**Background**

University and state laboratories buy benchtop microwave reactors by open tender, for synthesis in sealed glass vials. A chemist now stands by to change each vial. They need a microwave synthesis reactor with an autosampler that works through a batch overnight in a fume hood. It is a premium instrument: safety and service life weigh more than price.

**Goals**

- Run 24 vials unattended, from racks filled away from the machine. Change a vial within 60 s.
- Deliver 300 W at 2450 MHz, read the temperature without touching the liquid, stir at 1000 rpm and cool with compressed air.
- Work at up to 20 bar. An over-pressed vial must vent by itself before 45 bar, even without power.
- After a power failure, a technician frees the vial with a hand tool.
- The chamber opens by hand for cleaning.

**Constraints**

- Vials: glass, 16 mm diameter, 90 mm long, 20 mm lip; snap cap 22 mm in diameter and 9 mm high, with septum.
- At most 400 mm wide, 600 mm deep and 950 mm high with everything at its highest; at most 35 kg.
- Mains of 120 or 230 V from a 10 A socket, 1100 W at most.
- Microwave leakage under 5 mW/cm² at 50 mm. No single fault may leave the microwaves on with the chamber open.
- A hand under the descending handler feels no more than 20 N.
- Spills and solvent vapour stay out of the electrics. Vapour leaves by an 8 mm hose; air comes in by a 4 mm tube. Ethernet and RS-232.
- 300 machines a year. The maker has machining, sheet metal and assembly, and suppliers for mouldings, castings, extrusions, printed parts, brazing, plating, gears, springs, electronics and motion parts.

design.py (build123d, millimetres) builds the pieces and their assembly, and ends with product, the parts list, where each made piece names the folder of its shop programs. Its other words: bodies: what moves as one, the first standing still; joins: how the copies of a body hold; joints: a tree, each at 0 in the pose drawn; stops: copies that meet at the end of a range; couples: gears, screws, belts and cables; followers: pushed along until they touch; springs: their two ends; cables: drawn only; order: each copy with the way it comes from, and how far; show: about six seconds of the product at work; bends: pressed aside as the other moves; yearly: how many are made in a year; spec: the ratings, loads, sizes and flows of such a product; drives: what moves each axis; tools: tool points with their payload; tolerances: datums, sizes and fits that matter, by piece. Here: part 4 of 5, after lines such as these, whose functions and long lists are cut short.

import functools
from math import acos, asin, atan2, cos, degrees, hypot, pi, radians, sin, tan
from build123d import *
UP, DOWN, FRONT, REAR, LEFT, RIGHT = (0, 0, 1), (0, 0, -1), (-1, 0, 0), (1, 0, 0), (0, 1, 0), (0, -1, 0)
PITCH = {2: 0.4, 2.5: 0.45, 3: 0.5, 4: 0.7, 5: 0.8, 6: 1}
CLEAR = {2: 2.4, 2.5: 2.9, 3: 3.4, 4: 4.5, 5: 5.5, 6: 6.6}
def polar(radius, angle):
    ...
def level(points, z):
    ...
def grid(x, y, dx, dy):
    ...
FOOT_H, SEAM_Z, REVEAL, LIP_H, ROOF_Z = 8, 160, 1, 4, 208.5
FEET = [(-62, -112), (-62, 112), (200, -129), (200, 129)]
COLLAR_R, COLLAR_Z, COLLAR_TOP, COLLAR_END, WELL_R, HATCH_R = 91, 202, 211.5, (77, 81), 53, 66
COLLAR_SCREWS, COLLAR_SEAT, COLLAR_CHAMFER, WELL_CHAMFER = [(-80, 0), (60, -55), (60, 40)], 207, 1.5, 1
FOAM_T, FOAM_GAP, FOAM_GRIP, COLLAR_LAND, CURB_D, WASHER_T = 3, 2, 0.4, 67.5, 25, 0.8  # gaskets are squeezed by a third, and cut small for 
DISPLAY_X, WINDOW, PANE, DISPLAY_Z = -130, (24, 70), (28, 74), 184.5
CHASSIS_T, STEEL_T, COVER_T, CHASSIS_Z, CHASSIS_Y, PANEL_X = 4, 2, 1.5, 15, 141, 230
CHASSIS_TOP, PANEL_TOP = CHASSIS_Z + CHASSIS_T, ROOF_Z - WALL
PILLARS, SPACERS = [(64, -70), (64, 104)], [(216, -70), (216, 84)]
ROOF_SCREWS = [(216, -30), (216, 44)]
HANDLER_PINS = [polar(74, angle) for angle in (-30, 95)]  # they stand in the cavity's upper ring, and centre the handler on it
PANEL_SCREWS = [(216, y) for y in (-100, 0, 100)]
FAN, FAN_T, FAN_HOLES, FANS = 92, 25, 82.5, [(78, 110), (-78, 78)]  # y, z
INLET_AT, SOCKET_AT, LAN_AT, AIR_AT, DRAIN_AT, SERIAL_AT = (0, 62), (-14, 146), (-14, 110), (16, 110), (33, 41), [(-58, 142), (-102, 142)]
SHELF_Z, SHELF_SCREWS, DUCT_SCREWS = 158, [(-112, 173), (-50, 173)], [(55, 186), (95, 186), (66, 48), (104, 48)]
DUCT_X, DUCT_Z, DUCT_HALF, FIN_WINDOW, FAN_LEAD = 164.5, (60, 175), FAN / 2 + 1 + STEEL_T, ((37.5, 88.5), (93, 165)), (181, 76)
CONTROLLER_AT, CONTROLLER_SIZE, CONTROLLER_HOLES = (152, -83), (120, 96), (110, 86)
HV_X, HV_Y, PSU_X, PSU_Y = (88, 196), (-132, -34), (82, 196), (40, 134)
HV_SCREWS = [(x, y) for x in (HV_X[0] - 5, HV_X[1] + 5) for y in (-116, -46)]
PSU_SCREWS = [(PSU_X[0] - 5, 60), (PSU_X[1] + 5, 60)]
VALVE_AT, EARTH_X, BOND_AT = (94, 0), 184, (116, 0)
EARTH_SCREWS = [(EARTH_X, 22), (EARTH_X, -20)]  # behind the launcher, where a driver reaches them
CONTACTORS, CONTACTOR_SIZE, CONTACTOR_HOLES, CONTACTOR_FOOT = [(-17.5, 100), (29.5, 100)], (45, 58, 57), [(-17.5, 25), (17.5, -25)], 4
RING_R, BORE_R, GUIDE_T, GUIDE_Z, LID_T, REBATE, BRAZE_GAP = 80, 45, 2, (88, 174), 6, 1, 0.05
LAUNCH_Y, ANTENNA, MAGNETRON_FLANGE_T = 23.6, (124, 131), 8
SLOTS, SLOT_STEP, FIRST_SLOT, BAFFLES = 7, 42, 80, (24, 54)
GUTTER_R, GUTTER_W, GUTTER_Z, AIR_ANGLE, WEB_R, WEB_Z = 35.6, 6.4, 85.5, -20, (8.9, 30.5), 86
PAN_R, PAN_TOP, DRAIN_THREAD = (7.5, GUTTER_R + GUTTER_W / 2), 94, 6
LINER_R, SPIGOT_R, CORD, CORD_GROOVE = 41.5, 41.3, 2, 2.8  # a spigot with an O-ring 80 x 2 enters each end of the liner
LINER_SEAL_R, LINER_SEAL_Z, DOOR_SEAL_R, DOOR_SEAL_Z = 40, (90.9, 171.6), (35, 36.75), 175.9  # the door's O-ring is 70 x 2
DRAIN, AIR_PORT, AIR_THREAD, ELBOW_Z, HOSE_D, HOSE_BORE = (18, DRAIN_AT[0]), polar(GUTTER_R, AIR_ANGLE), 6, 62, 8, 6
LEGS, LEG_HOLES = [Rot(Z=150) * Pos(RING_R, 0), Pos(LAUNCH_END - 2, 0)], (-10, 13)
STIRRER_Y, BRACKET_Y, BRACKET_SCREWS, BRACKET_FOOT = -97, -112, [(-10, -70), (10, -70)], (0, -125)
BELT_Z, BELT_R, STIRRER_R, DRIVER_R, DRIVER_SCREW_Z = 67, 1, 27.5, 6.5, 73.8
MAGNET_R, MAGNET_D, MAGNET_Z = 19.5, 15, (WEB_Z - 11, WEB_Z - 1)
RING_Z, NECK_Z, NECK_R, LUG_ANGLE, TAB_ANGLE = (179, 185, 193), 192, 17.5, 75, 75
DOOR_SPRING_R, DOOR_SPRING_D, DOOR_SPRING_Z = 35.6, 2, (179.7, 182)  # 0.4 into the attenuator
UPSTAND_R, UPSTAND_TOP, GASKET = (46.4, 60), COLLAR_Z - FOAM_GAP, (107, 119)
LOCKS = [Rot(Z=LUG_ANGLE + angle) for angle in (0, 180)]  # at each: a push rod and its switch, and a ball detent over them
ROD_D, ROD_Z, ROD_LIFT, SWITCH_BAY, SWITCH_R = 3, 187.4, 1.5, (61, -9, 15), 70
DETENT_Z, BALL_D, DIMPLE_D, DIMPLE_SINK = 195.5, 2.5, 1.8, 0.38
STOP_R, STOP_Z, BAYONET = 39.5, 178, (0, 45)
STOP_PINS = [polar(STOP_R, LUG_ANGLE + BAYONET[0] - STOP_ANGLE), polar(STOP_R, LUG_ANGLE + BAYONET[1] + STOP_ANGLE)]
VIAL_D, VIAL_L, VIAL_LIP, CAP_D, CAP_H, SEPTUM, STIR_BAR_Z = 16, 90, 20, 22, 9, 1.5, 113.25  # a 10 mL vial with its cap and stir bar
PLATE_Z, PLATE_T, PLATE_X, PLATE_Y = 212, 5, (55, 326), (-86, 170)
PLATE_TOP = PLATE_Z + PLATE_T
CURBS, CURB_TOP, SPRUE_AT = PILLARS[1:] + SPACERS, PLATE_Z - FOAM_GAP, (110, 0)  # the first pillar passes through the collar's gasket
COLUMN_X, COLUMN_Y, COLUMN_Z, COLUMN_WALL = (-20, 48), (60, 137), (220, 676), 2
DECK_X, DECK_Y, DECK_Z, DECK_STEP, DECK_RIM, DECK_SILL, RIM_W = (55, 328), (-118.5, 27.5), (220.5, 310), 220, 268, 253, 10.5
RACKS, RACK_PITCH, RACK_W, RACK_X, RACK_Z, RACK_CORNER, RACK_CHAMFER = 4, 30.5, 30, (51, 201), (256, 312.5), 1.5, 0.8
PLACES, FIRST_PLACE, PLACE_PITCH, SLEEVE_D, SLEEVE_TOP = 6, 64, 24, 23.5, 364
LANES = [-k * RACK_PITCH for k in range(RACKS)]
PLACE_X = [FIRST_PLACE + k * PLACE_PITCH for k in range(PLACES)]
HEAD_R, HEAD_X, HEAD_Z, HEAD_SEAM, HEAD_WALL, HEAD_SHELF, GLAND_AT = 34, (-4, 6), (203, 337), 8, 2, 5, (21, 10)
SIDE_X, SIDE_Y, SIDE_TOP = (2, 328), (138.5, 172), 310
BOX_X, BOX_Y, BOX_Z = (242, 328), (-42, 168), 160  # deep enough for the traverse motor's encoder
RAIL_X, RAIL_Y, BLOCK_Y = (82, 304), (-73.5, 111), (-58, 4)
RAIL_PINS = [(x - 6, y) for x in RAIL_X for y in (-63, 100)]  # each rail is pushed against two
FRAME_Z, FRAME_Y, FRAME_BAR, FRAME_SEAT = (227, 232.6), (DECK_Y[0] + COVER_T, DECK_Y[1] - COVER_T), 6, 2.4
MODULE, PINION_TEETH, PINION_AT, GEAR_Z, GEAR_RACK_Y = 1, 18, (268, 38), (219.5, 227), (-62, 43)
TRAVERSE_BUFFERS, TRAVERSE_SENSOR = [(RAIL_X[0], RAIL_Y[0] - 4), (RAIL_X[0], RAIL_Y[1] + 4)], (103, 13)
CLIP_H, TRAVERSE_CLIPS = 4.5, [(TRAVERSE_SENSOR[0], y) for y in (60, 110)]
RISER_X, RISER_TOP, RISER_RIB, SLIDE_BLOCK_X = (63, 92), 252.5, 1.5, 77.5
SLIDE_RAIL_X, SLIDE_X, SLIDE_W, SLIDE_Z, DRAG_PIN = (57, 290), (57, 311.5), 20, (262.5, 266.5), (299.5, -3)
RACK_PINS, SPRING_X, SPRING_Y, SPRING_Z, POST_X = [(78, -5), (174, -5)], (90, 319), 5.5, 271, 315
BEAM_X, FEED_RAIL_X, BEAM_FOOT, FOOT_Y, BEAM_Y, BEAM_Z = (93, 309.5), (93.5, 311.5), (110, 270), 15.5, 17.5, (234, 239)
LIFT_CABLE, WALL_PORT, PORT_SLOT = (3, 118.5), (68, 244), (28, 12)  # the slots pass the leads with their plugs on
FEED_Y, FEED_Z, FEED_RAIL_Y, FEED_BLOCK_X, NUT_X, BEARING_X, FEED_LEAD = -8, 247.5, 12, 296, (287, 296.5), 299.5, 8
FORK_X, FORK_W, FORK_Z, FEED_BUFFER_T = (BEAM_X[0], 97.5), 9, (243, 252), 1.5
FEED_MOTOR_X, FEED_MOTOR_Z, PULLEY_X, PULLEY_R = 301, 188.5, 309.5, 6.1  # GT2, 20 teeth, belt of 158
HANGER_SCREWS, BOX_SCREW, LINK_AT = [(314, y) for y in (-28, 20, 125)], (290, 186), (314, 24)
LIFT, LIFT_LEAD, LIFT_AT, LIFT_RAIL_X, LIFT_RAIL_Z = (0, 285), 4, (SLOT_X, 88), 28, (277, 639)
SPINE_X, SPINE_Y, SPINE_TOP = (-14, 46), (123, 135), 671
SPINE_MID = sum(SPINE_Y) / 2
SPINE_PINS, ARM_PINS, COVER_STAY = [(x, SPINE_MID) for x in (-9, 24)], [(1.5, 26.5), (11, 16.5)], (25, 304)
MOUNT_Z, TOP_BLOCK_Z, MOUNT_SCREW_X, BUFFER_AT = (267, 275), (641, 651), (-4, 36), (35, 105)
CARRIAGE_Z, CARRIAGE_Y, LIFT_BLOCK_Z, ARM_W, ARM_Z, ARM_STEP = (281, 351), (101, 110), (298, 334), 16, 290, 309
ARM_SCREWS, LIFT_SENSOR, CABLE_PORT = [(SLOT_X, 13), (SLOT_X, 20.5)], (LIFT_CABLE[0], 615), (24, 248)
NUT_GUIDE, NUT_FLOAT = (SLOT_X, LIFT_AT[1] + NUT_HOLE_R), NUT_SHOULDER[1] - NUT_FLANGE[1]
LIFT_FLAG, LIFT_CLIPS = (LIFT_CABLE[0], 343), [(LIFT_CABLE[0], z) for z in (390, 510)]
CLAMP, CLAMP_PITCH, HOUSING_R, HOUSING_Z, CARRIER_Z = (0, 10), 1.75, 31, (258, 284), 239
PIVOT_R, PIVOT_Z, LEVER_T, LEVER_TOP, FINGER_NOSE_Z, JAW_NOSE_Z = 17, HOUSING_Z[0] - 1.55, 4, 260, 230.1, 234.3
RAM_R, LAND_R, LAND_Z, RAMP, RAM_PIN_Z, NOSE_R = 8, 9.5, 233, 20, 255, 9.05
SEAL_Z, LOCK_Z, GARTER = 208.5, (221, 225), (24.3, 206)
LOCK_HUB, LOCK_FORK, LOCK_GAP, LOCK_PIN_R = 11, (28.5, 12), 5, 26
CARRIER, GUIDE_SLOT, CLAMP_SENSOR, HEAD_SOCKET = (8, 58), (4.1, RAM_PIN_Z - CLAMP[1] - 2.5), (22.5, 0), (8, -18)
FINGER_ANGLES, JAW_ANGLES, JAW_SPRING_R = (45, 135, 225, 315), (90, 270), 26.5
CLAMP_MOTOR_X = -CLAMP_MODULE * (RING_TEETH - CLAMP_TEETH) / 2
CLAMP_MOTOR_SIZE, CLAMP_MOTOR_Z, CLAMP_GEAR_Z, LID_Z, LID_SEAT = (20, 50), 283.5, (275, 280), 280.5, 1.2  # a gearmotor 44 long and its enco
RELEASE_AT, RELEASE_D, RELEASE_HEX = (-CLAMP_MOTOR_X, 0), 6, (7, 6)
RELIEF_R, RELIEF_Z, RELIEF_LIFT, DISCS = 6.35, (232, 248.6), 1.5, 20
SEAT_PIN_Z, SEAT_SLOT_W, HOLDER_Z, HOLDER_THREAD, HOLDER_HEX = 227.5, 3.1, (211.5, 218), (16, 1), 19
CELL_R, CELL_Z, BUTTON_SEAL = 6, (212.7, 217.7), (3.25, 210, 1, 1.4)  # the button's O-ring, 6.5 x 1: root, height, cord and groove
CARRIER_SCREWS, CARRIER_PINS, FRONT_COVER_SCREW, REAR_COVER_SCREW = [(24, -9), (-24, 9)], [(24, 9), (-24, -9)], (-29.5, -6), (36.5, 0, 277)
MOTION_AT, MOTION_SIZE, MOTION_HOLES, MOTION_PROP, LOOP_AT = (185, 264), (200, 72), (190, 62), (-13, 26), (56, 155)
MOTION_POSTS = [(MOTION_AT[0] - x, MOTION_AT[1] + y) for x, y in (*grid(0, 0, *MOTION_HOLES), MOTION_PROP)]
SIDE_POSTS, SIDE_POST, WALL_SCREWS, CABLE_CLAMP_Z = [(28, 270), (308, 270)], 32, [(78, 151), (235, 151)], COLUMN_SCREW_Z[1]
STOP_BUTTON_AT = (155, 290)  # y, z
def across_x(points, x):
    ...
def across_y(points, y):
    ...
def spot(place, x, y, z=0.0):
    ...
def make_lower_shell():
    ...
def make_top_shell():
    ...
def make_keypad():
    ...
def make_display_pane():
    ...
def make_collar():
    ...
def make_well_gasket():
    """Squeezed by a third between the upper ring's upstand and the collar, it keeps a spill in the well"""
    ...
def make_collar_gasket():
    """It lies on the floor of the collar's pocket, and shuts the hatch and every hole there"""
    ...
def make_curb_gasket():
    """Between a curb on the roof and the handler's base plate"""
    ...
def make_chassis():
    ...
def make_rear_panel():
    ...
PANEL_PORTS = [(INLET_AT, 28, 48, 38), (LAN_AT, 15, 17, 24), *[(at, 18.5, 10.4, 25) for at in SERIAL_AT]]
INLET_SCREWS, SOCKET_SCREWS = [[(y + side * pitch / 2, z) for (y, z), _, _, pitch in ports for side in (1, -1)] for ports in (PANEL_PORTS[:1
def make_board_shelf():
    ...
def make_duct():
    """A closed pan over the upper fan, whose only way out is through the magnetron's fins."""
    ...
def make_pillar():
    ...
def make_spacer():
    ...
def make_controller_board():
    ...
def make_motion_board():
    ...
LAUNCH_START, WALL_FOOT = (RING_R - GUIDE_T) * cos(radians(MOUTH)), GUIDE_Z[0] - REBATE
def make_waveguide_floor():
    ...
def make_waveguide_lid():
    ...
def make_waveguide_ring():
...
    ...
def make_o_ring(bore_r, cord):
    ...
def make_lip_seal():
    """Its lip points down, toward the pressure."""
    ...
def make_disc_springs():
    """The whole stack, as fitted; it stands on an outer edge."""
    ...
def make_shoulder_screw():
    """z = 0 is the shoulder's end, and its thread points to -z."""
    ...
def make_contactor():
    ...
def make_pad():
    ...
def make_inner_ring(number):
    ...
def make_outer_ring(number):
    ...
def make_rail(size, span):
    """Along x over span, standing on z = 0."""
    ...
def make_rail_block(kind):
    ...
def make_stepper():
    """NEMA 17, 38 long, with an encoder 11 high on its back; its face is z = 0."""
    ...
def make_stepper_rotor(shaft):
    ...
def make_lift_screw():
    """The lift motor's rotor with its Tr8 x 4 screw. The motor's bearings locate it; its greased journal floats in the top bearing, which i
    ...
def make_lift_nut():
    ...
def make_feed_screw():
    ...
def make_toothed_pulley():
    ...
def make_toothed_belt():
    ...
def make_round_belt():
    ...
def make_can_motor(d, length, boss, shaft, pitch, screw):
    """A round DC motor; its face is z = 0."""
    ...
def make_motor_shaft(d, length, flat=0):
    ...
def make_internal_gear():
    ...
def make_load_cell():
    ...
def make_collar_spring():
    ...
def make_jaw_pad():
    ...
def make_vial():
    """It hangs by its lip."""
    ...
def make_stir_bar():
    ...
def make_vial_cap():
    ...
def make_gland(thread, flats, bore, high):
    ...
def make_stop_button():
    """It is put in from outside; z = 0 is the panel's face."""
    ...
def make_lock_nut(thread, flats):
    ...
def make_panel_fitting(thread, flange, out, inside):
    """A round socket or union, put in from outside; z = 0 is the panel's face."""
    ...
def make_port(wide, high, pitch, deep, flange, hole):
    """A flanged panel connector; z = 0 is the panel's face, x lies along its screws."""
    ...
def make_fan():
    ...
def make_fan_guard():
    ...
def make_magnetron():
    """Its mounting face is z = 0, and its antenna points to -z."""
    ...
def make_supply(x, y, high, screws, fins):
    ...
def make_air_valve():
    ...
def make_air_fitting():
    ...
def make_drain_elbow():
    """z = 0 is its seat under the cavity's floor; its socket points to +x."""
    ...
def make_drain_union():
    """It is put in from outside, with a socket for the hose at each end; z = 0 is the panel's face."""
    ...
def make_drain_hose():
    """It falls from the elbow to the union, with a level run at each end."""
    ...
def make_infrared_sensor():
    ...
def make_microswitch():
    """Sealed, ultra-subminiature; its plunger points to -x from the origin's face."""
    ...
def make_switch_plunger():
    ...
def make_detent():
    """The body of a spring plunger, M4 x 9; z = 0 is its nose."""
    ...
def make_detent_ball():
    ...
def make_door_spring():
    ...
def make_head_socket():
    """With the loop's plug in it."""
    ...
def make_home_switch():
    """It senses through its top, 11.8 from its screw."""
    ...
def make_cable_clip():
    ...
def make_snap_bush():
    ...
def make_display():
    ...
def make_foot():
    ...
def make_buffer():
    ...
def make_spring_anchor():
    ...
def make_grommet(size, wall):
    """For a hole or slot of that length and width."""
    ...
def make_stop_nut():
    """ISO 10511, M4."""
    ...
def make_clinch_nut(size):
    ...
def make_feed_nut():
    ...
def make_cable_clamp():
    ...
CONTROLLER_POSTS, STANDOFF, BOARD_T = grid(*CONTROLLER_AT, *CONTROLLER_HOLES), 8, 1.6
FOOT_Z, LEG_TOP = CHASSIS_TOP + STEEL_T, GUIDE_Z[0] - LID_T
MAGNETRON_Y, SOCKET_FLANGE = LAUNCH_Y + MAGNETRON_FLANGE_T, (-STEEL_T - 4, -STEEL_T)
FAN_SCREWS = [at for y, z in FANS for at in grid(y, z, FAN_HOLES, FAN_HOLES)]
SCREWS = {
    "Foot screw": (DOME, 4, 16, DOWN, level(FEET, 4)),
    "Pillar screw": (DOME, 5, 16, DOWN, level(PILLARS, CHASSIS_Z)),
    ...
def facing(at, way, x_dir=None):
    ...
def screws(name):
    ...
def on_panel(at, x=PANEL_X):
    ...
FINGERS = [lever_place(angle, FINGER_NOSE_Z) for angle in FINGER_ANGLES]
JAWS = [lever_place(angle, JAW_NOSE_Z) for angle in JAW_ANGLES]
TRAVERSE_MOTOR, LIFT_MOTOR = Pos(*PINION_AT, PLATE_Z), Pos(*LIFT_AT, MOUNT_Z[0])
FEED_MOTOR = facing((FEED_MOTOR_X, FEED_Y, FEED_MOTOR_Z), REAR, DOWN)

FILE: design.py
STIRRER_MOTOR, CLAMP_MOTOR = facing((0, STIRRER_Y, LEG_TOP), DOWN, LEFT), facing((CLAMP_MOTOR_X, 0, CLAMP_MOTOR_Z), DOWN, REAR)
STIRRER_BEARINGS, CLAMP_BEARING, LIFT_BEARING = [Pos(Z=62), Pos(Z=67)], Pos(Z=262), Pos(*LIFT_AT, TOP_BLOCK_Z[1] - 5)
FEED_BEARINGS = [facing((BEARING_X + x, FEED_Y, FEED_Z), REAR) for x in (0, 5)]
JAW_SPRING_Z = HOUSING_Z[0] + 10 - JAW_SPRING["fitted_length"]
CLAMP_SENSOR_Z = (LOCK_Z[1] + 0.8, LOCK_Z[1] + 22.8)
DETENTS = [facing(spot(place, UPSTAND_R[0], 0, DETENT_Z), outward(place)) for place in LOCKS]

if __name__ == "__main__":
    stepper, mgn9c, sleeve, anchor, home_switch = make_stepper(), make_rail_block("9C"), make_sleeve(), make_spring_anchor(), make_home_switch()
    fan, guard, pulley, gland = make_fan(), make_fan_guard(), make_toothed_pulley(), make_gland(20, 24, 13.2, 25)
    rack, slide, slide_rail, slide_block = make_rack(), make_slide(), make_rail(9, SLIDE_RAIL_X), make_rail_block("9H")
    finger, jaw, return_spring, jaw_spring = make_finger(), make_jaw(), make_return_spring(), make_jaw_spring()
    leg, baffle, pillar, spacer, clip, snap_bush = make_leg(), make_baffle(), make_pillar(), make_spacer(), make_cable_clip(), make_snap_bush()
    curb_gasket, contactor, liner_seal, clamp_pinion = make_curb_gasket(), make_contactor(), make_o_ring(LINER_SEAL_R, CORD), make_clamp_pinion()
    microswitch, plunger, interlock_rod, interlock_spring, feed_buffer = make_microswitch(), make_switch_plunger(), make_interlock_rod(), make_interlock_spring(), make_feed_buffer()
    assembly = Compound(children=[
        Location() * make_chassis(),  # Chassis-1
        Location() * make_lower_shell(),  # Lower shell-1
        Location() * make_top_shell(),  # Top shell-1
        Location() * make_keypad(),  # Keypad-1
        Location() * make_display_pane(),  # Display pane-1
        Location() * make_collar(),  # Collar-1
        Pos(*COLLAR_SCREWS[0], COLLAR_TOP - 1.8) * make_ring(0, 8, 1.8),  # Screw cap-1
        Pos(Z=UPSTAND_TOP) * make_well_gasket(),  # Well gasket-1
        Pos(Z=COLLAR_Z) * make_collar_gasket(),  # Collar gasket-1
        *[Pos(*at, CURB_TOP) * curb_gasket for at in CURBS],  # Curb gasket
        *[Pos(*at, ROOF_Z) * make_ring(4.3, 9, WASHER_T) for at in ROOF_SCREWS],  # Sealing washer
        Pos(DISPLAY_X, 0, DISPLAY_Z) * make_display(),  # Display-1
        *[Pos(at) * make_foot() for at in FEET],  # Foot
        *[Pos(*at, CHASSIS_TOP) * pillar for at in PILLARS],  # Pillar
        *[Pos(*at, PANEL_TOP) * spacer for at in SPACERS],  # Spacer
        Pos(Z=CHASSIS_TOP) * make_supply(HV_X, HV_Y, 95, HV_SCREWS, 12),  # Magnetron supply-1
        Pos(Z=CHASSIS_TOP) * make_supply(PSU_X, PSU_Y, 38, PSU_SCREWS, 0),  # Low voltage supply-1
        Pos(*VALVE_AT, CHASSIS_TOP) * make_air_valve(),  # Air valve-1
        *[Pos(*at, CHASSIS_TOP) * contactor for at in CONTACTORS],  # Contactor
        *[Pos(at) * make_ring(4.3, 8, 1) for at in (*level(EARTH_SCREWS, CHASSIS_TOP), (*BOND_AT, LEG_TOP - 1))],  # Earth terminal
        Location() * make_rear_panel(),  # Rear panel-1
        *[facing(at, DOWN) * make_clinch_nut(4) for at in level(ROOF_SCREWS, PANEL_TOP - STEEL_T)],  # Roof nut
        *[facing(at, DOWN) * make_clinch_nut(5) for at in level(SPACERS, PANEL_TOP - STEEL_T)],  # Spacer nut
        *[Pos(at) * make_clinch_nut(4) for at in level(PANEL_SCREWS, FOOT_Z)],  # Panel nut
        *[facing(at, FRONT) * make_clinch_nut(3) for at in across_x(INLET_SCREWS, PANEL_X - STEEL_T)],  # Inlet nut
        *[facing(at, FRONT) * make_clinch_nut(4) for at in across_x(SHELF_SCREWS, PANEL_X - 2 * STEEL_T)],  # Shelf nut
        *[facing(at, FRONT) * make_clinch_nut(4) for at in across_x(DUCT_SCREWS, PANEL_X - 2 * STEEL_T)],  # Duct nut
        *[on_panel(at, PANEL_X - STEEL_T) * fan for at in FANS],  # Fan
        *[on_panel(at) * guard for at in FANS],  # Fan guard
        *[facing(at, FRONT) * make_stop_nut() for at in across_x(FAN_SCREWS, PANEL_X - STEEL_T - FAN_T)],  # Fan nut
        on_panel(INLET_AT) * make_port(*PANEL_PORTS[0][1:], 28, (0, 2), CLEAR[3]),  # Mains inlet-1
        on_panel(LAN_AT) * make_port(*PANEL_PORTS[1][1:], 20, SOCKET_FLANGE, 3),  # Ethernet socket-1
        *[on_panel(at) * make_port(*PANEL_PORTS[2][1:], 9, SOCKET_FLANGE, 3) for at in SERIAL_AT],  # Serial socket
        on_panel(SOCKET_AT) * make_panel_fitting(16, 22, 11, 12),  # Handler socket-1
        on_panel(SOCKET_AT, PANEL_X - STEEL_T - 4) * make_lock_nut(16, 19),  # Socket nut-1
        on_panel(AIR_AT) * make_panel_fitting(12, 17, 10, 14),  # Air union-1
        on_panel(AIR_AT, PANEL_X - STEEL_T - 4) * make_lock_nut(12, 15),  # Union nut-1
        on_panel(DRAIN_AT) * make_drain_union(),  # Drain union-1
        on_panel(DRAIN_AT, PANEL_X - STEEL_T - 4) * make_lock_nut(16, 19),  # Drain nut-1
        Location() * make_duct(),  # Duct-1
        facing((FAN_LEAD[0], FANS[0][0] - DUCT_HALF, FAN_LEAD[1]), LEFT) * make_grommet((8, 8), STEEL_T),  # Duct grommet-1
        Location() * make_board_shelf(),  # Board shelf-1
        *[Pos(*at, SHELF_Z - STEEL_T) * make_ring(3, 4.2, STANDOFF) for at in CONTROLLER_POSTS],  # Controller standoff
        Pos(*CONTROLLER_AT, SHELF_Z - STEEL_T + STANDOFF) * make_controller_board(),  # Controller board-1

        Pos(Z=LEG_TOP) * make_waveguide_floor(),  # Waveguide floor-1
        Pos(Z=WALL_FOOT) * make_cavity_wall(),  # Cavity wall-1
        Pos(Z=WALL_FOOT) * make_waveguide_ring(),  # Waveguide ring-1
        Pos(Z=WALL_FOOT) * make_launcher(),  # Launcher-1
        Pos(Z=WALL_FOOT) * make_launcher_side(),  # Launcher side-1
        *[Rot(Z=angle) * Pos(Z=WALL_FOOT) * baffle for angle in BAFFLES],  # Baffle
        Pos(Z=GUIDE_Z[1]) * make_waveguide_lid(),  # Waveguide lid-1
        facing((ANTENNA[0], MAGNETRON_Y, ANTENNA[1]), RIGHT, REAR) * make_magnetron_flange(),  # Magnetron flange-1
        facing((ANTENNA[0], MAGNETRON_Y, ANTENNA[1]), LEFT, REAR) * make_magnetron(),  # Magnetron-1
        *[place * Pos(Z=CHASSIS_TOP) * leg for place in LEGS],  # Leg
        Pos(0, BRACKET_Y, CHASSIS_TOP) * Rot(Z=-90) * make_stirrer_bracket(),  # Stirrer bracket-1
        Location() * make_cavity_floor(),  # Cavity floor-1
        Location() * make_liner(),  # Liner-1
        *[Pos(Z=z) * liner_seal for z in LINER_SEAL_Z],  # Liner O-ring, FKM
        Location() * make_spill_cup(),  # Spill cup-1
        Pos(Z=WINDOW_Z) * make_ring(0, 16, 1),  # Infrared window-1
        Rot(Z=AIR_ANGLE) * Pos(GUTTER_R, 0, GUIDE_Z[0]) * make_air_nozzle(),  # Air nozzle-1
        Location() * make_lower_ring(),  # Lower ring-1
        Pos(Z=DOOR_SEAL_Z) * make_o_ring(DOOR_SEAL_R[0], CORD),  # Door O-ring, FKM-1
        Pos(Z=DOOR_SPRING_Z[0] + DOOR_SPRING_D / 2) * make_door_spring(),  # Door spring-1
        Location() * make_bushing(),  # Bushing-1
        Location() * make_upper_ring(),  # Upper ring-1
        *[Pos(*at, STOP_Z) * make_dowel(3, 10) for at in STOP_PINS],  # Stop pin
        *[Pos(*at, RING_Z[1]) * make_dowel(6, 32) for at in HANDLER_PINS],  # Handler pin
        *[place * make_detent() for place in DETENTS],  # Detent
        *[place * make_detent_ball() for place in DETENTS],  # Detent ball
        *[facing((0, 0, ROD_Z), outward(place)) * interlock_rod for place in LOCKS],  # Interlock rod
        *[facing(spot(place, ROD_HEAD[1], 0, ROD_Z), outward(place)) * interlock_spring for place in LOCKS],  # Interlock spring
        *[place * microswitch for place in INTERLOCKS],  # Interlock switch
        *[place * plunger for place in INTERLOCKS],  # Interlock plunger
        Location() * make_attenuator(),  # Attenuator-1
        Location() * make_attenuator_neck(),  # Attenuator neck-1
        Pos(Z=NECK_Z) * make_lip_seal(),  # Cap seal-1
        Pos(Z=NECK_Z) * make_vial(),  # Vial-1
        Pos(Z=NECK_Z) * make_vial_cap(),  # Vial cap-1
        Pos(Z=STIR_BAR_Z) * make_stir_bar(),  # Stir bar-1
        Location() * make_infrared_sensor(),  # Infrared sensor-1
        Pos(*AIR_PORT, 77) * make_air_fitting(),  # Air fitting-1
        Pos(*DRAIN, 77) * make_drain_elbow(),  # Drain elbow-1
        Location() * make_drain_hose(),  # Drain hose-1
        Location() * make_stirrer_pulley(),  # Stirrer pulley-1
        *[place * make_inner_ring("6802") for place in STIRRER_BEARINGS],  # Stirrer bearing inner
        *[place * make_outer_ring("6802") for place in STIRRER_BEARINGS],  # Stirrer bearing outer
        *[Pos(x, 0, MAGNET_Z[0]) * make_ring(0, MAGNET_D, MAGNET_Z[1] - MAGNET_Z[0]) for x in (-MAGNET_R, MAGNET_R)],  # Stirrer magnet
        STIRRER_MOTOR * make_can_motor(28, 45, 10, 3, 18, 2.5),  # Stirrer motor-1
        STIRRER_MOTOR * make_motor_shaft(3, 20),  # Stirrer motor shaft-1
        Pos(0, STIRRER_Y) * make_driver_pulley(),  # Driver pulley-1
        Pos(Z=BELT_Z) * make_round_belt(),  # Stirrer belt-1

        Pos(Z=PLATE_Z) * make_base_plate(),  # Base plate-1
        *[Pos(*at, PLATE_TOP - 4.5) * make_dowel(3, 6) for at in RAIL_PINS],  # Rail pin
        *[Pos(*at, PLATE_Z) * make_dowel(4, 12) for at in SPINE_PINS],  # Spine pin
        *[Pos(x, 0, PLATE_TOP) * Rot(Z=90) * make_rail(9, RAIL_Y) for x in RAIL_X],  # Traverse rail
        *[Pos(x, y, PLATE_TOP) * Rot(Z=90) * mgn9c for x in RAIL_X for y in BLOCK_Y],  # Traverse block
        *[Pos(*at, PLATE_TOP) * make_buffer() for at in TRAVERSE_BUFFERS],  # Traverse buffer
        Pos(*TRAVERSE_SENSOR, PLATE_TOP) * Rot(Z=-90) * home_switch,  # Traverse home switch-1
        *[Pos(*at, PLATE_TOP) * Rot(Z=90) * clip for at in TRAVERSE_CLIPS],  # Plate clip
        TRAVERSE_MOTOR * stepper,  # Traverse motor-1
        TRAVERSE_MOTOR * make_stepper_rotor(14),  # Traverse rotor-1
        Pos(PINION_AT) * make_traverse_pinion(),  # Traverse pinion-1
        Pos(Z=GEAR_Z[0]) * make_gear_rack(),  # Gear rack-1
        Pos(Z=FRAME_Z[0]) * make_deck_frame(),  # Deck frame-1
        Pos(Z=FRAME_Z[1]) * make_riser(),  # Riser-1
        Pos(Z=FRAME_Z[1]) * make_spring_bar(),  # Spring bar-1
        Location() * make_deck_cover(),  # Deck cover-1
        Plane.YZ.offset(DECK_X[0]).location * make_deck_front(),  # Deck front-1
        *[Pos(SLIDE_BLOCK_X, y, SLIDE_Z[0]) * Rot(X=180) * slide_block for y in LANES],  # Slide block
        *[Pos(0, y, SLIDE_Z[0]) * Rot(X=180) * slide_rail for y in LANES],  # Slide rail
        *[Pos(0, y, SLIDE_Z[0]) * slide for y in LANES],  # Slide
        *[Pos(x, y + side, SLIDE_Z[0]) * make_dowel(4, 12) for y in LANES for x, side in RACK_PINS],  # Rack pin
        *[Pos(DRAG_PIN[0], y + DRAG_PIN[1], SLIDE_Z[0] - 5.5) * make_dowel(3, 10) for y in LANES],  # Drag pin
        *[Pos(SPRING_X[0], y + SPRING_Y, SLIDE_Z[1]) * anchor for y in LANES],  # Slide anchor
        *[Pos(SPRING_X[1], y + SPRING_Y, SLIDE_Z[1]) * anchor for y in LANES],  # Bar anchor
        *[facing((SPRING_X[0] + 2, y + SPRING_Y, SPRING_Z), REAR) * return_spring for y in LANES],  # Return spring
        *[Pos(0, y, RACK_Z[0]) * rack for y in LANES],  # Rack
        *[Pos(x, y, RACK_Z[1]) * sleeve for y in LANES for x in PLACE_X],  # Sleeve
        Location() * make_feed_beam(),  # Feed beam-1
        Pos(0, FEED_RAIL_Y, BEAM_Z[1]) * make_rail(9, FEED_RAIL_X),  # Feed rail-1
        Pos(FEED_BLOCK_X, FEED_RAIL_Y, BEAM_Z[1]) * mgn9c,  # Feed block-1
        Location() * make_pusher(),  # Pusher-1
        FEED_SWITCH * microswitch,  # Feed home switch-1
        FEED_SWITCH * plunger,  # Feed home plunger-1
        *[facing((x, FEED_Y, FEED_Z), REAR, LEFT) * feed_buffer for x in (FORK_X[1], BEARING_X - 1 - FEED_BUFFER_T)],  # Feed buffer
        Pos(0, FEED_Y, FEED_Z) * make_feed_screw(),  # Feed lead screw-1
        facing((NUT_X[0], FEED_Y, FEED_Z), REAR, UP) * make_feed_nut(),  # Feed nut-1
        *[place * make_inner_ring("685") for place in FEED_BEARINGS],  # Feed bearing inner
        *[place * make_outer_ring("685") for place in FEED_BEARINGS],  # Feed bearing outer
        Plane.YZ.offset(BEAM_X[1]).location * make_bearing_retainer(),  # Bearing retainer-1
        facing((PULLEY_X, FEED_Y, FEED_Z), REAR, UP) * pulley,  # Feed pulley-1
        facing((PULLEY_X, FEED_Y, FEED_MOTOR_Z), REAR, DOWN) * pulley,  # Feed pulley-2
        facing((PULLEY_X + 8.5, FEED_Y, (FEED_Z + FEED_MOTOR_Z) / 2), REAR, UP) * make_toothed_belt(),  # Feed belt-1
        FEED_MOTOR * stepper,  # Feed motor-1
        FEED_MOTOR * make_stepper_rotor(24),  # Feed rotor-1
        Location() * make_motor_hanger(),  # Motor hanger-1
        *[facing((BOX_SCREW[0], y + way[1] * (COVER_T + STEEL_T), BOX_SCREW[1]), way) * make_clinch_nut(3) for y, way in zip(BOX_Y, (LEFT, RIGHT))],  # Box nut
        Location() * make_motor_box(),  # Motor box-1
        facing((*LINK_AT, BOX_Z), DOWN) * make_gland(12, 15, 6.2, 16),  # Link gland-1
        Pos(*LINK_AT, BOX_Z + COVER_T) * make_lock_nut(12, 15),  # Link gland nut-1

        Location() * make_spine(),  # Spine-1
        facing((LIFT_RAIL_X, SPINE_Y[0], 0), RIGHT, UP) * make_rail(12, LIFT_RAIL_Z),  # Lift rail-1
        *[facing((LIFT_RAIL_X, SPINE_Y[0], z), RIGHT, UP) * make_rail_block("12C") for z in LIFT_BLOCK_Z],  # Lift block
        facing((LIFT_SENSOR[0], SPINE_Y[0], LIFT_SENSOR[1]), RIGHT, UP) * home_switch,  # Lift home switch-1
        *[facing(at, RIGHT, UP) * clip for at in across_y(LIFT_CLIPS, SPINE_Y[0])],  # Spine clip
        Pos(Z=MOUNT_Z[0]) * make_lift_motor_mount(),  # Lift motor mount-1
        LIFT_MOTOR * stepper,  # Lift motor-1
        LIFT_MOTOR * make_lift_screw(),  # Lift lead screw-1
        Pos(*LIFT_AT, ARM_Z) * make_lift_nut(),  # Lift nut-1
        facing((*NUT_GUIDE, ARM_Z), DOWN) * make_shoulder_screw(),  # Nut guide screw, thread lock-1
        *[place * microswitch for place in CONTACT_SWITCHES],  # Contact switch
        *[place * plunger for place in CONTACT_SWITCHES],  # Contact plunger
        Pos(Z=TOP_BLOCK_Z[0]) * make_lift_top_block(),  # Lift top block-1
        LIFT_BEARING * make_inner_ring("625"),  # Lift bearing inner-1
        LIFT_BEARING * make_outer_ring("625"),  # Lift bearing outer-1
        facing((*BUFFER_AT, MOUNT_Z[1]), DOWN) * make_pad(),  # Lift buffer-1
        Pos(*BUFFER_AT, TOP_BLOCK_Z[0]) * make_pad(),  # Lift buffer-2
        Location() * make_lift_arm(),  # Lift arm-1
        Location() * make_column_cover(),  # Column cover-1
        Pos(Z=SPINE_TOP) * make_column_cap(),  # Column cap-1
        Pos(COLUMN_X[1], SPINE_MID, CABLE_CLAMP_Z) * make_cable_clamp(),  # Cable clamp-1
        Location() * make_board_wall(),  # Board wall-1
        *[facing(at, LEFT, UP) * make_grommet(PORT_SLOT, COVER_T) for at in across_y([CABLE_PORT, WALL_PORT], SIDE_Y[0])],  # Grommet
        *[facing(at, LEFT) * make_ring(3, 4.2, STANDOFF) for at in across_y(MOTION_POSTS, SIDE_Y[0])],  # Motion standoff
        *[facing(at, LEFT) * make_ring(3, 4.2, SIDE_POST) for at in across_y(SIDE_POSTS, SIDE_Y[0])],  # Cover standoff
        facing((MOTION_AT[0], SIDE_Y[0] + STANDOFF, MOTION_AT[1]), LEFT, FRONT) * make_motion_board(),  # Motion board-1
        Location() * make_side_cover(),  # Side cover-1
        facing((SIDE_X[0], *STOP_BUTTON_AT), FRONT) * make_stop_button(),  # Stop button-1
        facing((SIDE_X[0] + COVER_T + 4, *STOP_BUTTON_AT), FRONT) * make_lock_nut(16, 19),  # Stop button nut-1
        Pos(*LOOP_AT, SIDE_TOP) * gland,  # Loop gland-1
        Pos(*GLAND_AT, HEAD_Z[1]) * gland,  # Loop gland-2
        Pos(*LOOP_AT, SIDE_TOP - COVER_T - 4) * make_lock_nut(20, 24),  # Loop gland nut-1
        Pos(*GLAND_AT, HEAD_Z[1] - HEAD_WALL - 4) * Rot(Z=30) * make_lock_nut(20, 24),  # Loop gland nut-2

        Location() * make_motor_plate(),  # Motor plate-1
        Pos(Z=LID_Z) * snap_bush,  # Head bush-1
        *[Pos(*at, ARM_Z - 4) * make_dowel(3, 8) for at in ARM_PINS],  # Arm pin
        Pos(*HEAD_SOCKET, ARM_Z) * make_head_socket(),  # Head socket-1
        CLAMP_MOTOR * make_can_motor(*CLAMP_MOTOR_SIZE, 7, 4, 15, 2.5),  # Clamp motor-1
        CLAMP_MOTOR * make_motor_shaft(4, CLAMP_MOTOR_Z - CLAMP_GEAR_Z[0], CLAMP_PINION_L),  # Clamp motor shaft-1

        *[Pos(x, 0, CLAMP_GEAR_Z[0]) * clamp_pinion for x in (CLAMP_MOTOR_X, RELEASE_AT[0])],  # Clamp pinion
        Pos(RELEASE_AT) * make_release_spindle(),  # Release spindle-1
        Pos(Z=CLAMP_GEAR_Z[0]) * make_internal_gear(),  # Internal gear-1
        Location() * make_gear_cup(),  # Gear cup-1
        Location() * make_clamp_body(),  # Clamp body-1
        CLAMP_BEARING * make_inner_ring("6804"),  # Clamp bearing inner-1
        CLAMP_BEARING * make_outer_ring("6804"),  # Clamp bearing outer-1
        Location() * make_clamp_housing(),  # Clamp housing-1
        *[Pos(*at, HOUSING_Z[0] - 4) * make_dowel(3, 8) for at in CARRIER_PINS],  # Carrier pin
        Location() * make_finger_carrier(),  # Finger carrier-1
        Location() * make_ram(),  # Ram-1
        *[facing((RAM_R / 2 * way[0], 0, RAM_PIN_Z), way) * make_dowel(4, 16) for way in (FRONT, REAR)],  # Ram pin
        Pos(Z=LOCK_Z[0]) * make_lock_plate(),  # Lock plate-1
        *[facing(at, way) * make_dowel(2, LOCK_FORK[1]) for at, way in lock_pins(sum(LOCK_Z) / 2)],  # Lock pin
        Pos(*CLAMP_SENSOR, CLAMP_SENSOR_Z[0]) * make_ring(0, 4, CLAMP_SENSOR_Z[1] - CLAMP_SENSOR_Z[0]),  # Clamp home switch-1
        Pos(*CLAMP_SENSOR, CARRIER_Z - 4) * Rot(Z=30) * make_lock_nut(4, 6),  # Switch nut-1
        Pos(Z=RELIEF_Z[0]) * make_disc_springs(),  # Relief spring-1
        Location() * make_cell_seat(),  # Cell seat-1
        *[facing((side * (LAND_R - 0.2), 0, SEAT_PIN_Z), (-side, 0, 0)) * make_dowel(3, 6) for side in (-1, 1)],  # Seat pin
        Location() * make_load_cell(),  # Load cell-1
        Location() * make_button(),  # Button-1
        Pos(Z=BUTTON_SEAL[1]) * make_o_ring(BUTTON_SEAL[0], BUTTON_SEAL[2]),  # Button O-ring, FKM-1
        Location() * make_cell_holder(),  # Cell holder-1
        *[place * finger for place in FINGERS],  # Finger
        *[place * jaw for place in JAWS],  # Jaw
        *[place * make_jaw_pad() for place in JAWS],  # Jaw pad
        *[place * Pos(Z=-4) * make_dowel(3, 8) for place in FINGERS + JAWS],  # Pivot pin
        *[Pos(*polar(JAW_SPRING_R, angle), JAW_SPRING_Z) * jaw_spring for angle in JAW_ANGLES],  # Jaw spring
        Location() * make_collar_spring(),  # Collar spring-1
        Location() * make_head_front_cover(),  # Head front cover-1
        Location() * make_head_rear_cover(),  # Head rear cover-1

        *screws("Foot screw"),  # Foot screw
        *screws("Pillar screw"),  # Pillar screw
        *screws("Valve screw"),  # Valve screw
        *screws("Supply screw"),  # Supply screw
        *screws("Contactor screw"),  # Contactor screw
        *screws("Earth screw"),  # Earth screw
        *screws("Bonding screw"),  # Bonding screw
        *screws("Panel screw"),  # Panel screw
        *screws("Fan screw"),  # Fan screw
        *screws("Port screw"),  # Port screw
        *screws("Shelf screw"),  # Shelf screw
        *screws("Controller screw"),  # Controller screw
        *screws("Floor screw"),  # Floor screw
        *screws("Leg screw"),  # Leg screw
        *screws("Leg foot screw"),  # Leg foot screw
        *screws("Stirrer motor screw, thread lock"),  # Stirrer motor screw, thread lock
        *screws("Driver pulley set screw, thread lock"),  # Driver pulley set screw, thread lock
        *screws("Magnetron screw"),  # Magnetron screw
        *screws("Lower ring screw"),  # Lower ring screw
        *screws("Upper ring screw"),  # Upper ring screw
        *screws("Interlock screw"),  # Interlock screw
        *screws("Display screw"),  # Display screw
        *screws("Roof screw"),  # Roof screw
        *screws("Hatch screw"),  # Hatch screw
        *screws("Collar screw"),  # Collar screw
        *screws("Handler screw"),  # Handler screw
        *screws("Traverse rail screw"),  # Traverse rail screw
        *screws("Traverse motor screw, thread lock"),  # Traverse motor screw, thread lock
        *screws("Pinion set screw, thread lock"),  # Pinion set screw, thread lock
        *screws("Traverse switch screw"),  # Traverse switch screw
        *screws("Deck frame screw"),  # Deck frame screw
        *screws("Gear rack screw"),  # Gear rack screw
        *screws("Riser screw"),  # Riser screw
        *screws("Slide block screw"),  # Slide block screw
        *screws("Slide rail screw"),  # Slide rail screw
        *screws("Spring bar screw"),  # Spring bar screw
        *screws("Deck right screw"),  # Deck right screw
        *screws("Deck left screw"),  # Deck left screw
        *screws("Beam screw"),  # Beam screw
        *screws("Feed rail screw"),  # Feed rail screw
        *screws("Feed switch screw"),  # Feed switch screw
        *screws("Retainer screw"),  # Retainer screw
        *screws("Pusher screw"),  # Pusher screw
        *screws("Feed nut set screw, thread lock"),  # Feed nut set screw, thread lock
        *screws("Feed pulley set screw, thread lock"),  # Feed pulley set screw, thread lock
        *screws("Motor pulley set screw, thread lock"),  # Motor pulley set screw, thread lock
        *screws("Feed motor screw, thread lock"),  # Feed motor screw, thread lock
        *screws("Hanger screw, thread lock"),  # Hanger screw, thread lock
        *screws("Box right screw"),  # Box right screw
        *screws("Box left screw"),  # Box left screw
        *screws("Spine screw"),  # Spine screw
        *screws("Lift rail screw"),  # Lift rail screw
        *screws("Lift switch screw"),  # Lift switch screw
        *screws("Mount screw"),  # Mount screw
        *screws("Top block screw"),  # Top block screw
        *screws("Lift motor screw, thread lock"),  # Lift motor screw, thread lock
        *screws("Contact switch screw"),  # Contact switch screw
        *screws("Front contact screw"),  # Front contact screw
        *screws("Carriage screw"),  # Carriage screw
        *screws("Flag screw, thread lock"),  # Flag screw, thread lock
        *screws("Column screw"),  # Column screw
        *screws("Column cap screw"),  # Column cap screw
        *screws("Board wall screw"),  # Board wall screw
        *screws("Motion board screw"),  # Motion board screw
        *screws("Side cover screw"),  # Side cover screw
        *screws("Arm screw"),  # Arm screw
        *screws("Motor plate screw"),  # Motor plate screw
        *screws("Clamp motor screw, thread lock"),  # Clamp motor screw, thread lock
        *screws("Carrier screw"),  # Carrier screw
        *screws("Front cover screw"),  # Front cover screw
        *screws("Rear cover screw"),  # Rear cover screw
        *screws("Cover stay screw"),  # Cover stay screw
    ])


# ---------------------------------------------------------------- the product

ALU, ALU_SHEET, GALVANISED, STEEL_SHEET, STAINLESS = "aluminium 6061-T6", "aluminium 5052-H32", "galvanised steel DX51D", "steel DC01", "stainless steel 303"
SHELL, GREY, BLACK = "#c9c7c0 plastic", "#b9b7b1 paint", "#1b1b1d paint"

# Material and finish: the pieces that are made so
MADE = [
    ("PC-ABS V0", SHELL, ["Lower shell", "Top shell"]),
    ("ABS", SHELL, ["Collar"]),
    ("PA12", GREY, ["Head front cover", "Head rear cover"]),
    ("acetal (POM)", "#a6a5a1 plastic", ["Rack"]),
    ("acetal (POM)", "#f1f0ea plastic", ["Gear rack", "Stirrer pulley"]),
    ("HDPE", "#f4f3ee plastic", ["Sleeve"]),
    ("PTFE", "#f1f0ea plastic", ["Liner", "Spill cup", "Bushing", "Air nozzle"]),
    ("foam", "black rubber", ["Well gasket", "Collar gasket", "Curb gasket"]),
    ("rubber NBR", "black rubber", ["Feed buffer"]),
    (GALVANISED, "zinc steel", ["Rear panel", "Board shelf", "Duct", "Leg", "Stirrer bracket", "Motor hanger"]),
    (STEEL_SHEET, GREY, ["Deck cover", "Deck front", "Motor box", "Side cover", "Board wall"]),
    ("mild steel S235", GREY, ["Base plate"]),
    ("mild steel S235", "zinc steel", ["Chassis", "Deck frame"]),
    ("mild steel S235", "blackened steel", ["Spine"]),
    ("free-cutting steel 11SMnPb30", "zinc steel", ["Pillar"]),
    ("stainless steel 304", "stainless steel", ["Finger", "Jaw", "Lock plate", "Cavity floor", "Interlock spring"]),
    ("stainless spring steel 301", "stainless steel", ["Bearing retainer"]),
    ("aluminium 3003 brazing sheet", "aluminium", ["Waveguide ring", "Cavity wall", "Launcher", "Launcher side", "Baffle"]),
    (ALU, "aluminium", ["Waveguide floor", "Waveguide lid", "Magnetron flange", "Spacer", "Driver pulley", "Riser", "Spring bar", "Feed beam", "Pusher",
                        "Lift motor mount", "Lift top block", "Motor plate", "Clamp housing", "Finger carrier", "Gear cup"]),
    (ALU, "black anodised aluminium", ["Slide"]),
    (ALU, GREY, ["Lift arm"]),
    (ALU, "nickel", ["Lower ring", "Upper ring", "Attenuator"]),
    (ALU_SHEET, GREY, ["Column cap"]),
    ("aluminium 6063-T6", GREY, ["Column cover"]),
    (STAINLESS, "stainless steel", ["Attenuator neck", "Ram", "Cell holder", "Button", "Interlock rod"]),
    ("phosphor bronze", "bronze", ["Clamp body"]),
    ("brass C360", "brass", ["Traverse pinion", "Clamp pinion", "Release spindle", "Cell seat"]),
    ("spring steel", "spring steel", ["Return spring", "Jaw spring"]),
    ("FR4", "green plastic", ["Controller board", "Motion board"]),
]


def thread(male, d, start, end, pitch=None):
    return {"male": male, "d": d, "pitch": pitch or PITCH[d], "from": list(start), "to": list(end)}


def taps(points, size, z0, z1):
    return [thread(False, size, (x, y, z0), (x, y, z1)) for x, y in points]


def bought(name, grams, material, finish, threads=(), **more):
    return {"bought": name, "grams": grams, "material": material, "finish": finish, **({"threads": list(threads)} if threads else {}), **more}


def rail_set(name, rail, carriage, kind, span):
    size, _, along, across = BLOCKS[kind]
    top, label = RAILS[size]["top"], f"MGN{kind} profile rail, {span[1] - span[0]:g} long, with {name}"
    return {rail: bought(label, round((span[1] - span[0]) * {9: 0.38, 12: 0.65}[size]), "steel C45", "steel"),
            carriage: bought(label, {"9C": 16, "9H": 26, "12C": 34}[kind], "steel C45", "steel", taps(grid(0, 0, along, across), 3, top, top - 3.4))}


def motor(label, case, rotor, grams, threads, finish="black steel"):
    return {case: bought(label, grams[0], "mild steel S235", finish, threads), rotor: bought(label, grams[1], "steel C45", "steel")}


def microswitch_unit(case, plunger):
    label = "sealed changeover microswitch 12.8 x 6.5 x 5.8 with leads, 30 V 2 A"
    return {case: bought(label, 0.7, "PBT-GF30", "black plastic"), plunger: bought(label, 0.03, "acetal (POM)", "#f1f0ea plastic")}


def socket_taps(port):
    return taps([(side * port[3] / 2, 0) for side in (-1, 1)], 3, *SOCKET_FLANGE[::-1])


def lock_nut(d, grams, pitch=1.5):
    return bought(f"lock nut M{d} x {pitch}", grams, "brass C360", "nickel", [thread(False, d, (0, 0, 0), (0, 0, 4), pitch)])


STEPPER, NEMA_TAPS = "NEMA 17 stepper motor 24 V 1.5 A 0.4 N m with encoder", taps(nema_holes(0, 0), 3, 0, -4.5)
LIFT_UNIT, FEED_UNIT = STEPPER + " and Tr8x4 lead screw with 4 mm hexagon end and flanged nut", "Tr8x8 lead screw with polymer nut"
DETENT_UNIT = "ball spring plunger M4 x 9, 8 to 14 N, with thread lock"
HOME_SWITCH = bought("inductive home switch 12 x 7.1 x 27.8, range 4, 3 wires, 24 V 10 mA", 4, "PBT-GF30", "black plastic")
CLIP, SNAP_BUSH = bought("self-adhesive clip for 3 mm cable", 0.3, "PA6", "black plastic"), bought("nylon snap bush for a 6 mm hole", 0.2, "PA6", "black plastic")
ANCHOR = bought("spring anchor M3", 1, STAINLESS, "stainless steel", [thread(True, 3, (0, 0, 0), (0, 0, -4))])

pieces = {name: {"folder": name.lower().replace(" ", "_"), "material": material, "finish": finish} for material, finish, names in MADE for name in names}
pieces["Column cover"]["inside"] = BLACK
pieces["Air nozzle"]["threads"] = [thread(True, AIR_THREAD, (0, 0, -NOZZLE_FOOT), (0, 0, 0))]
pieces["Cavity floor"]["threads"] = taps([AIR_PORT], AIR_THREAD, GUIDE_Z[0], GUIDE_Z[0] - NOZZLE_FOOT)
pieces["Ram"]["threads"] = [thread(True, 12, (0, 0, RAM_THREAD[1]), (0, 0, RAM_THREAD[0]), CLAMP_PITCH)]
pieces["Clamp body"]["threads"] = [thread(False, 12, (0, 0, NUT_Z[0]), (0, 0, NUT_Z[1]), CLAMP_PITCH)]
pieces["Cell seat"]["threads"] = [thread(True, HOLDER_THREAD[0], (0, 0, SEAT_THREAD[0]), (0, 0, SEAT_THREAD[1]), HOLDER_THREAD[1])]
pieces["Cell holder"]["threads"] = [thread(False, HOLDER_THREAD[0], (0, 0, HOLDER_Z[1]), (0, 0, SEAT_THREAD[0]), HOLDER_THREAD[1])]
pieces |= {name: {"bought": f"{standard} {'' if standard == 'TAPPING' else 'M'}{size}x{length}"} for name, (standard, size, length, _, _) in SCREWS.items()}
for name in ("Deck right screw", "Deck left screw"):
    pieces[name]["finish"] = "zinc steel"
pieces |= {name: {"bought": size} for size, names in {
    "BEARING 6802": ["Stirrer bearing inner", "Stirrer bearing outer"], "BEARING 685": ["Feed bearing inner", "Feed bearing outer"],
    "BEARING 625": ["Lift bearing inner", "Lift bearing outer"], "BEARING 6804": ["Clamp bearing inner", "Clamp bearing outer"],
    f"STANDOFF M3x{STANDOFF}": ["Controller standoff", "Motion standoff"], f"STANDOFF M3x{SIDE_POST}": ["Cover standoff"], "MAGNET 15x10": ["Stirrer magnet"], "ISO10511 M4": ["Fan nut"],
    "CLINCH M3": ["Inlet nut", "Box nut"], "CLINCH M4": ["Roof nut", "Panel nut", "Shelf nut", "Duct nut"], "CLINCH M5": ["Spacer nut"], "FOOT 10x3": ["Lift buffer"],
    "NYLON M4": ["Sealing washer"], "ISO2338 3x6": ["Seat pin", "Rail pin"], "ISO2338 4x12": ["Rack pin", "Spine pin"], "ISO2338 3x8": ["Carrier pin", "Pivot pin", "Arm pin"], "ISO2338 3x10": ["Drag pin", "Stop pin"],
    "ISO2338 2x12": ["Lock pin"], "ISO2338 4x16": ["Ram pin"], "ISO2338 6x32": ["Handler pin"]}.items() for name in names}
pieces |= {f"{name} O-ring, FKM": {"bought": f"ORING {size}", "material": "rubber FKM"} for name, size in (("Liner", "80x2"), ("Door", "70x2"), ("Button", "6.5x1"))}
pieces |= {
    **rail_set("two blocks", "Traverse rail", "Traverse block", "9C", RAIL_Y),
    **rail_set("one block", "Feed rail", "Feed block", "9C", FEED_RAIL_X),
    **rail_set("one block", "Slide rail", "Slide block", "9H", SLIDE_RAIL_X),
    **rail_set("two blocks", "Lift rail", "Lift block", "12C", LIFT_RAIL_Z),
    **motor(STEPPER + ", shaft 14", "Traverse motor", "Traverse rotor", (220, 80), NEMA_TAPS),
    **motor(STEPPER + ", shaft 24", "Feed motor", "Feed rotor", (220, 80), NEMA_TAPS),
    **motor(LIFT_UNIT, "Lift motor", "Lift lead screw", (220, 210), NEMA_TAPS),
    **motor("DC motor 24 V 6 W with 100:1 gearhead, 140 rpm, 0.3 N m, with encoder and suppressor", "Clamp motor", "Clamp motor shaft", (50, 2), taps([(0, -7.5), (0, 7.5)], 2.5, 0, -4.5), "steel"),
    **motor("DC motor 24 V 6 W 6000 rpm with encoder and suppressor", "Stirrer motor", "Stirrer motor shaft", (105, 2), taps([(0, -9), (0, 9)], 2.5, 0, -4.5), "steel"),
    "Lift nut": bought(LIFT_UNIT, 2.4, "acetal (POM)", "black plastic"),
    "Nut guide screw, thread lock": bought("shoulder screw 4 x 10, M3", 2, STAINLESS, "stainless steel", [thread(True, 3, (0, 0, 0), (0, 0, -6))]),
    "Relief spring": bought(f"stack of {DISCS} disc springs DIN 2093 A 12.5, in series", 10, "spring steel", "spring steel"),
    "Cap seal": bought("FKM lip seal 22 x 28 x 4, without spring", 2, "rubber FKM", "black rubber"),
    "Contactor": bought("safety contactor 250 V 16 A, coil 24 V 3 W, with a linked make contact and a mirror contact", 225, "PA6 V0", "#8d8f92 plastic"),
    "Feed lead screw": bought(FEED_UNIT, 70, "stainless steel 304", "stainless steel"),
    "Feed nut": bought(FEED_UNIT, 1.3, "acetal (POM)", "black plastic", [thread(True, 12, (0, 0, 0), (0, 0, NUT_X[1] - NUT_X[0]), 1)]),
    "Feed pulley": bought("GT2 pulley, 20 teeth, bore 5", 6, ALU, "aluminium", [thread(False, 3, (8, 0, 4.4), (2.5, 0, 4.4))]),
    "Feed belt": bought("GT2 belt, 6 wide, 158 long", 2, "rubber CR", "black rubber"),
    "Stirrer belt": bought("round polyurethane belt, 2 thick", 1.3, "TPU", "#3c8a52 rubber"),
    "Internal gear": bought("internal gear, module 0.5, 72 teeth", 20, "brass C360", "brass"),
    "Collar spring": bought("garter spring, 2 thick", 1, "stainless spring steel 301", "stainless steel", flexible=True),
    "Jaw pad": bought("self-adhesive silicone pad", 0.1, "silicone", "black rubber"),
    "Load cell": bought("button load cell 1000 N, 5 V bridge", 5, "stainless steel 304", "stainless steel"),
    "Slide anchor": ANCHOR, "Bar anchor": ANCHOR, "Plate clip": CLIP, "Spine clip": CLIP, "Head bush": SNAP_BUSH,
    "Traverse home switch": HOME_SWITCH, "Lift home switch": HOME_SWITCH,
    "Clamp home switch": bought("inductive home switch M4 x 22, range 1, 3 wires, 24 V 10 mA", 2, STAINLESS, "stainless steel", [thread(True, 4, (0, 0, 0), (0, 0, 22), 0.5)]),
    "Switch nut": lock_nut(4, 0.5, 0.5),
    **microswitch_unit("Interlock switch", "Interlock plunger"), **microswitch_unit("Feed home switch", "Feed home plunger"), **microswitch_unit("Contact switch", "Contact plunger"),
    "Detent": bought(DETENT_UNIT, 0.6, STAINLESS, "stainless steel", [thread(True, 4, (0, 0, 0), (0, 0, 9))]),
    "Detent ball": bought(DETENT_UNIT, 0.06, "stainless steel 420", "stainless steel"),
    "Door spring": bought("canted coil spring for RF shielding, 2 thick, silver-plated, for a 70 shaft", 1.5, "stainless spring steel 301", "silver", flexible=True),
    "Head socket": bought("16-pole keyed socket on a self-adhesive foot, with its plug, 30 V 2 A", 3, "PA6 V0", "black plastic"),
    "Traverse buffer": bought("rubber buffer 8 x 9 with M3 stud", 1, "rubber NBR", "black rubber", [thread(True, 3, (0, 0, 0), (0, 0, -5))]),
    "Vial": bought("10 mL microwave vial 16 x 90", 16, "glass", "clear", prop=True),
    "Vial cap": bought("snap cap with silicone septum", 1, "silicone", "#d8d8d4 rubber", prop=True),
    "Stir bar": bought("PTFE-coated magnetic stir bar 3 x 8", 0.2, "PTFE", "#f1f0ea plastic", prop=True),
    "Keypad": bought("membrane keypad, 24 keys, 3.3 V", 25, "PET", "#1f3f9e plastic"),
    "Display pane": bought("self-adhesive clear polyester window, 28 x 74", 1.7, "PET", "clear"),
    "Display": bought("LCD module 77 x 47, 20 x 4 characters, I2C, 5 V 0.3 W", 40, "glass", "#77797c plastic"),
    "Foot": bought("rubber foot 24 x 8 with steel washer", 4, "rubber NBR", "black rubber"),
    "Magnetron": bought("magnetron 2450 MHz 4 kV 600 W with thermal cut-out", 900, "mild steel S235", "zinc steel"),
    "Magnetron supply": bought("magnetron power supply 90-264 V, 4 kV 900 W, with heat sink", 2200, ALU, "aluminium"),
    "Low voltage supply": bought("power supply 90-264 V, 24 V 6.5 A 150 W", 600, ALU, "aluminium"),
    "Air valve": bought("solenoid air valve 24 V 2 W", 90, ALU, "black plastic"),
    "Air fitting": bought("push-in fitting M6 for 4 mm tube", 4, "brass C360", "nickel", [thread(True, 6, (0, 0, 0), (0, 0, 4))]),
    "Drain elbow": bought("swivel push-in elbow M10 x 1 for 8 mm tube, with FKM seals", 22, "stainless steel 316", "stainless steel", [thread(True, 10, (0, 0, 0), (0, 0, DRAIN_THREAD), 1)]),
    "Drain union": bought("bulkhead push-in union M16 for 8 mm tube, with FKM seals", 38, "stainless steel 316", "stainless steel", [thread(True, 16, (0, 0, 0), (0, 0, -18), 1.5)]),
    "Drain nut": lock_nut(16, 4),
    "Drain hose": bought("PTFE hose 8 x 6", 10, "PTFE", "#f1f0ea plastic", flexible=True),
    "Infrared window": bought("calcium fluoride window 16 x 1", 0.6, "glass", "clear"),
    "Screw cap": bought("push-in cap for an 8 mm counterbore", 0.1, "LDPE", SHELL),
    "Air union": bought("bulkhead push-in union M12 for 4 mm tube", 20, "brass C360", "nickel", [thread(True, 12, (0, 0, 0), (0, 0, -14), 1.5)]),
    "Union nut": lock_nut(12, 3),
    "Handler socket": bought("M16 circular socket with its plug, 8 poles, 5 A", 30, "zinc", "nickel", [thread(True, 16, (0, 0, 0), (0, 0, -12), 1.5)]),
    "Socket nut": lock_nut(16, 4),
    "Stop button": bought("latching stop button for a 16 mm hole, one break contact, 24 V 1 A", 20, "PA6 V0", "#c4202a plastic", [thread(True, 16, (0, 0, 0), (0, 0, -24), 1.5)]),
    "Stop button nut": lock_nut(16, 4),
    "Mains inlet": bought("IEC C14 mains inlet with switch, fuse and filter, 250 V 10 A", 70, "PA6 V0", "black plastic"),
    "Ethernet socket": bought("RJ45 panel socket with serial-to-Ethernet module, 5 V 0.75 W", 15, "PA6 V0", "black plastic", socket_taps(PANEL_PORTS[1])),
    "Serial socket": bought("DE-9 RS-232 panel socket", 8, "mild steel S235", "nickel", socket_taps(PANEL_PORTS[2])),
    "Earth terminal": bought("earth ring terminal M4 with toothed washer", 0.3, "copper", "tin"),
    "Fan": bought("fan 92 x 25, 24 V 3 W", 100, "PBT-GF30", "black plastic"),
    "Fan guard": bought("fan guard 92", 12, "PA6", "black plastic"),
    "Infrared sensor": bought("infrared temperature sensor M10, 24 V 0.3 W, with window", 40, "stainless steel 304", "stainless steel", [thread(True, 10, (0, 0, 62), (0, 0, 69), 1)]),
    "Loop gland": bought("cable gland M20 x 1.5", 10, "PA6", "black plastic", [thread(True, 20, (0, 0, 0), (0, 0, -8), 1.5)]),
    "Loop gland nut": lock_nut(20, 6),
    "Link gland": bought("cable gland M12 x 1.5", 3, "PA6", "black plastic", [thread(True, 12, (0, 0, 0), (0, 0, -8), 1.5)]),
    "Link gland nut": lock_nut(12, 3),
    "Grommet": bought("oval rubber grommet for a 28 x 12 slot", 1, "rubber NBR", "black rubber"),
    "Duct grommet": bought("rubber grommet for an 8 mm hole", 0.3, "rubber NBR", "black rubber"),
    "Cable clamp": bought("nylon P-clip for 13 mm cable", 1, "PA6", "black plastic"),
}

COUNTS = {"Foot": 4, "Pillar": 2, "Spacer": 2, "Fan": 2, "Fan guard": 2, "Serial socket": 2, "Controller standoff": 4, "Baffle": 2, "Leg": 2, "Interlock switch": 2,
          "Stirrer bearing outer": 2, "Stirrer magnet": 2, "Traverse block": 4, "Traverse buffer": 2, "Slide block": RACKS, "Slide rail": RACKS, "Slide": RACKS,
          "Rack pin": 2 * RACKS, "Slide anchor": RACKS, "Bar anchor": RACKS, "Return spring": RACKS, "Rack": RACKS, "Sleeve": RACKS * PLACES, "Feed bearing inner": 2,
          "Lift block": 2, "Motion standoff": len(MOTION_POSTS), "Cover standoff": 2, "Grommet": 2, "Roof nut": 2, "Spacer nut": 2, "Carrier pin": 2, "Ram pin": 2, "Jaw spring": 2,
          "Earth terminal": 3, "Panel nut": 3, "Inlet nut": 2, "Shelf nut": 2, "Duct nut": 4, "Box nut": 2, "Plate clip": 2, "Spine clip": 2, "Fan nut": len(FAN_SCREWS),
          "Stop pin": 2, "Lock pin": 4, "Handler pin": 2, "Rail pin": 4, "Spine pin": 2, "Arm pin": 2, "Drag pin": RACKS, "Feed buffer": 2,
          "Contactor": 2, "Contact switch": 2, "Curb gasket": len(CURBS), "Sealing washer": 2, "Seat pin": 2} | {name: len(row[4]) for name, row in SCREWS.items()}


def copies(*names):
    """All copies of each piece; a name with a number is that one copy."""
    return [copy for name in names for copy in ([name] if name[-1].isdigit() else [f"{name}-{k + 1}" for k in range(COUNTS.get(name, 1))])]


def lane(k, *names):
    """The copies that belong to rack k."""
    return [copy for name in names for copy in copies(name)[k * COUNTS[name] // RACKS:(k + 1) * COUNTS[name] // RACKS]]


def joined(kind, base, *names):
    return [[copy, base + ("" if base[-1].isdigit() else "-1"), kind] for copy in copies(*names)]


def put(way, travel, *names, **more):
    return {"put": [name for name in names if name[0] == "@"] or copies(*names), "from": list(way), "travel": travel, **more}


def fasten(*names, **more):
    return [put(SCREWS[name][3], SCREWS[name][2] + 1, name, **more) for name in names]


def sprung(name):
    """A rubber ring or a ring of spring wire, stretched or pinched into its groove."""
    return {"put": copies(name), "in_place": "opened"}


def group(name, first, *steps):
    return {"group": name, "steps": [{"put": [first] if first[0] == "@" else copies(first)}, *steps]}


def pivot(angle):
    return {"at": [*polar(PIVOT_R, angle), PIVOT_Z], "axis": [*polar(1, angle + 90), 0]}


def joint(name, kind, on, at, axis, span=None, **more):
    return {"name": name, "type": kind, "on": on, "moves": name, "at": list(at), "axis": list(axis), **({"range": list(span)} if span else {}), **more}


RACK_NAMES, CLEAR_OF_RACKS, IN_RACK = [f"rack {letter}" for letter in "ABCD"], 275, SLEEVE_TOP - NECK_Z
LEVERS = [*[(f"finger {k + 1}", f"Finger-{k + 1}", angle, FINGER_NOSE_Z) for k, angle in enumerate(FINGER_ANGLES)],
          *[(f"jaw {k + 1}", f"Jaw-{k + 1}", angle, JAW_NOSE_Z) for k, angle in enumerate(JAW_ANGLES)]]
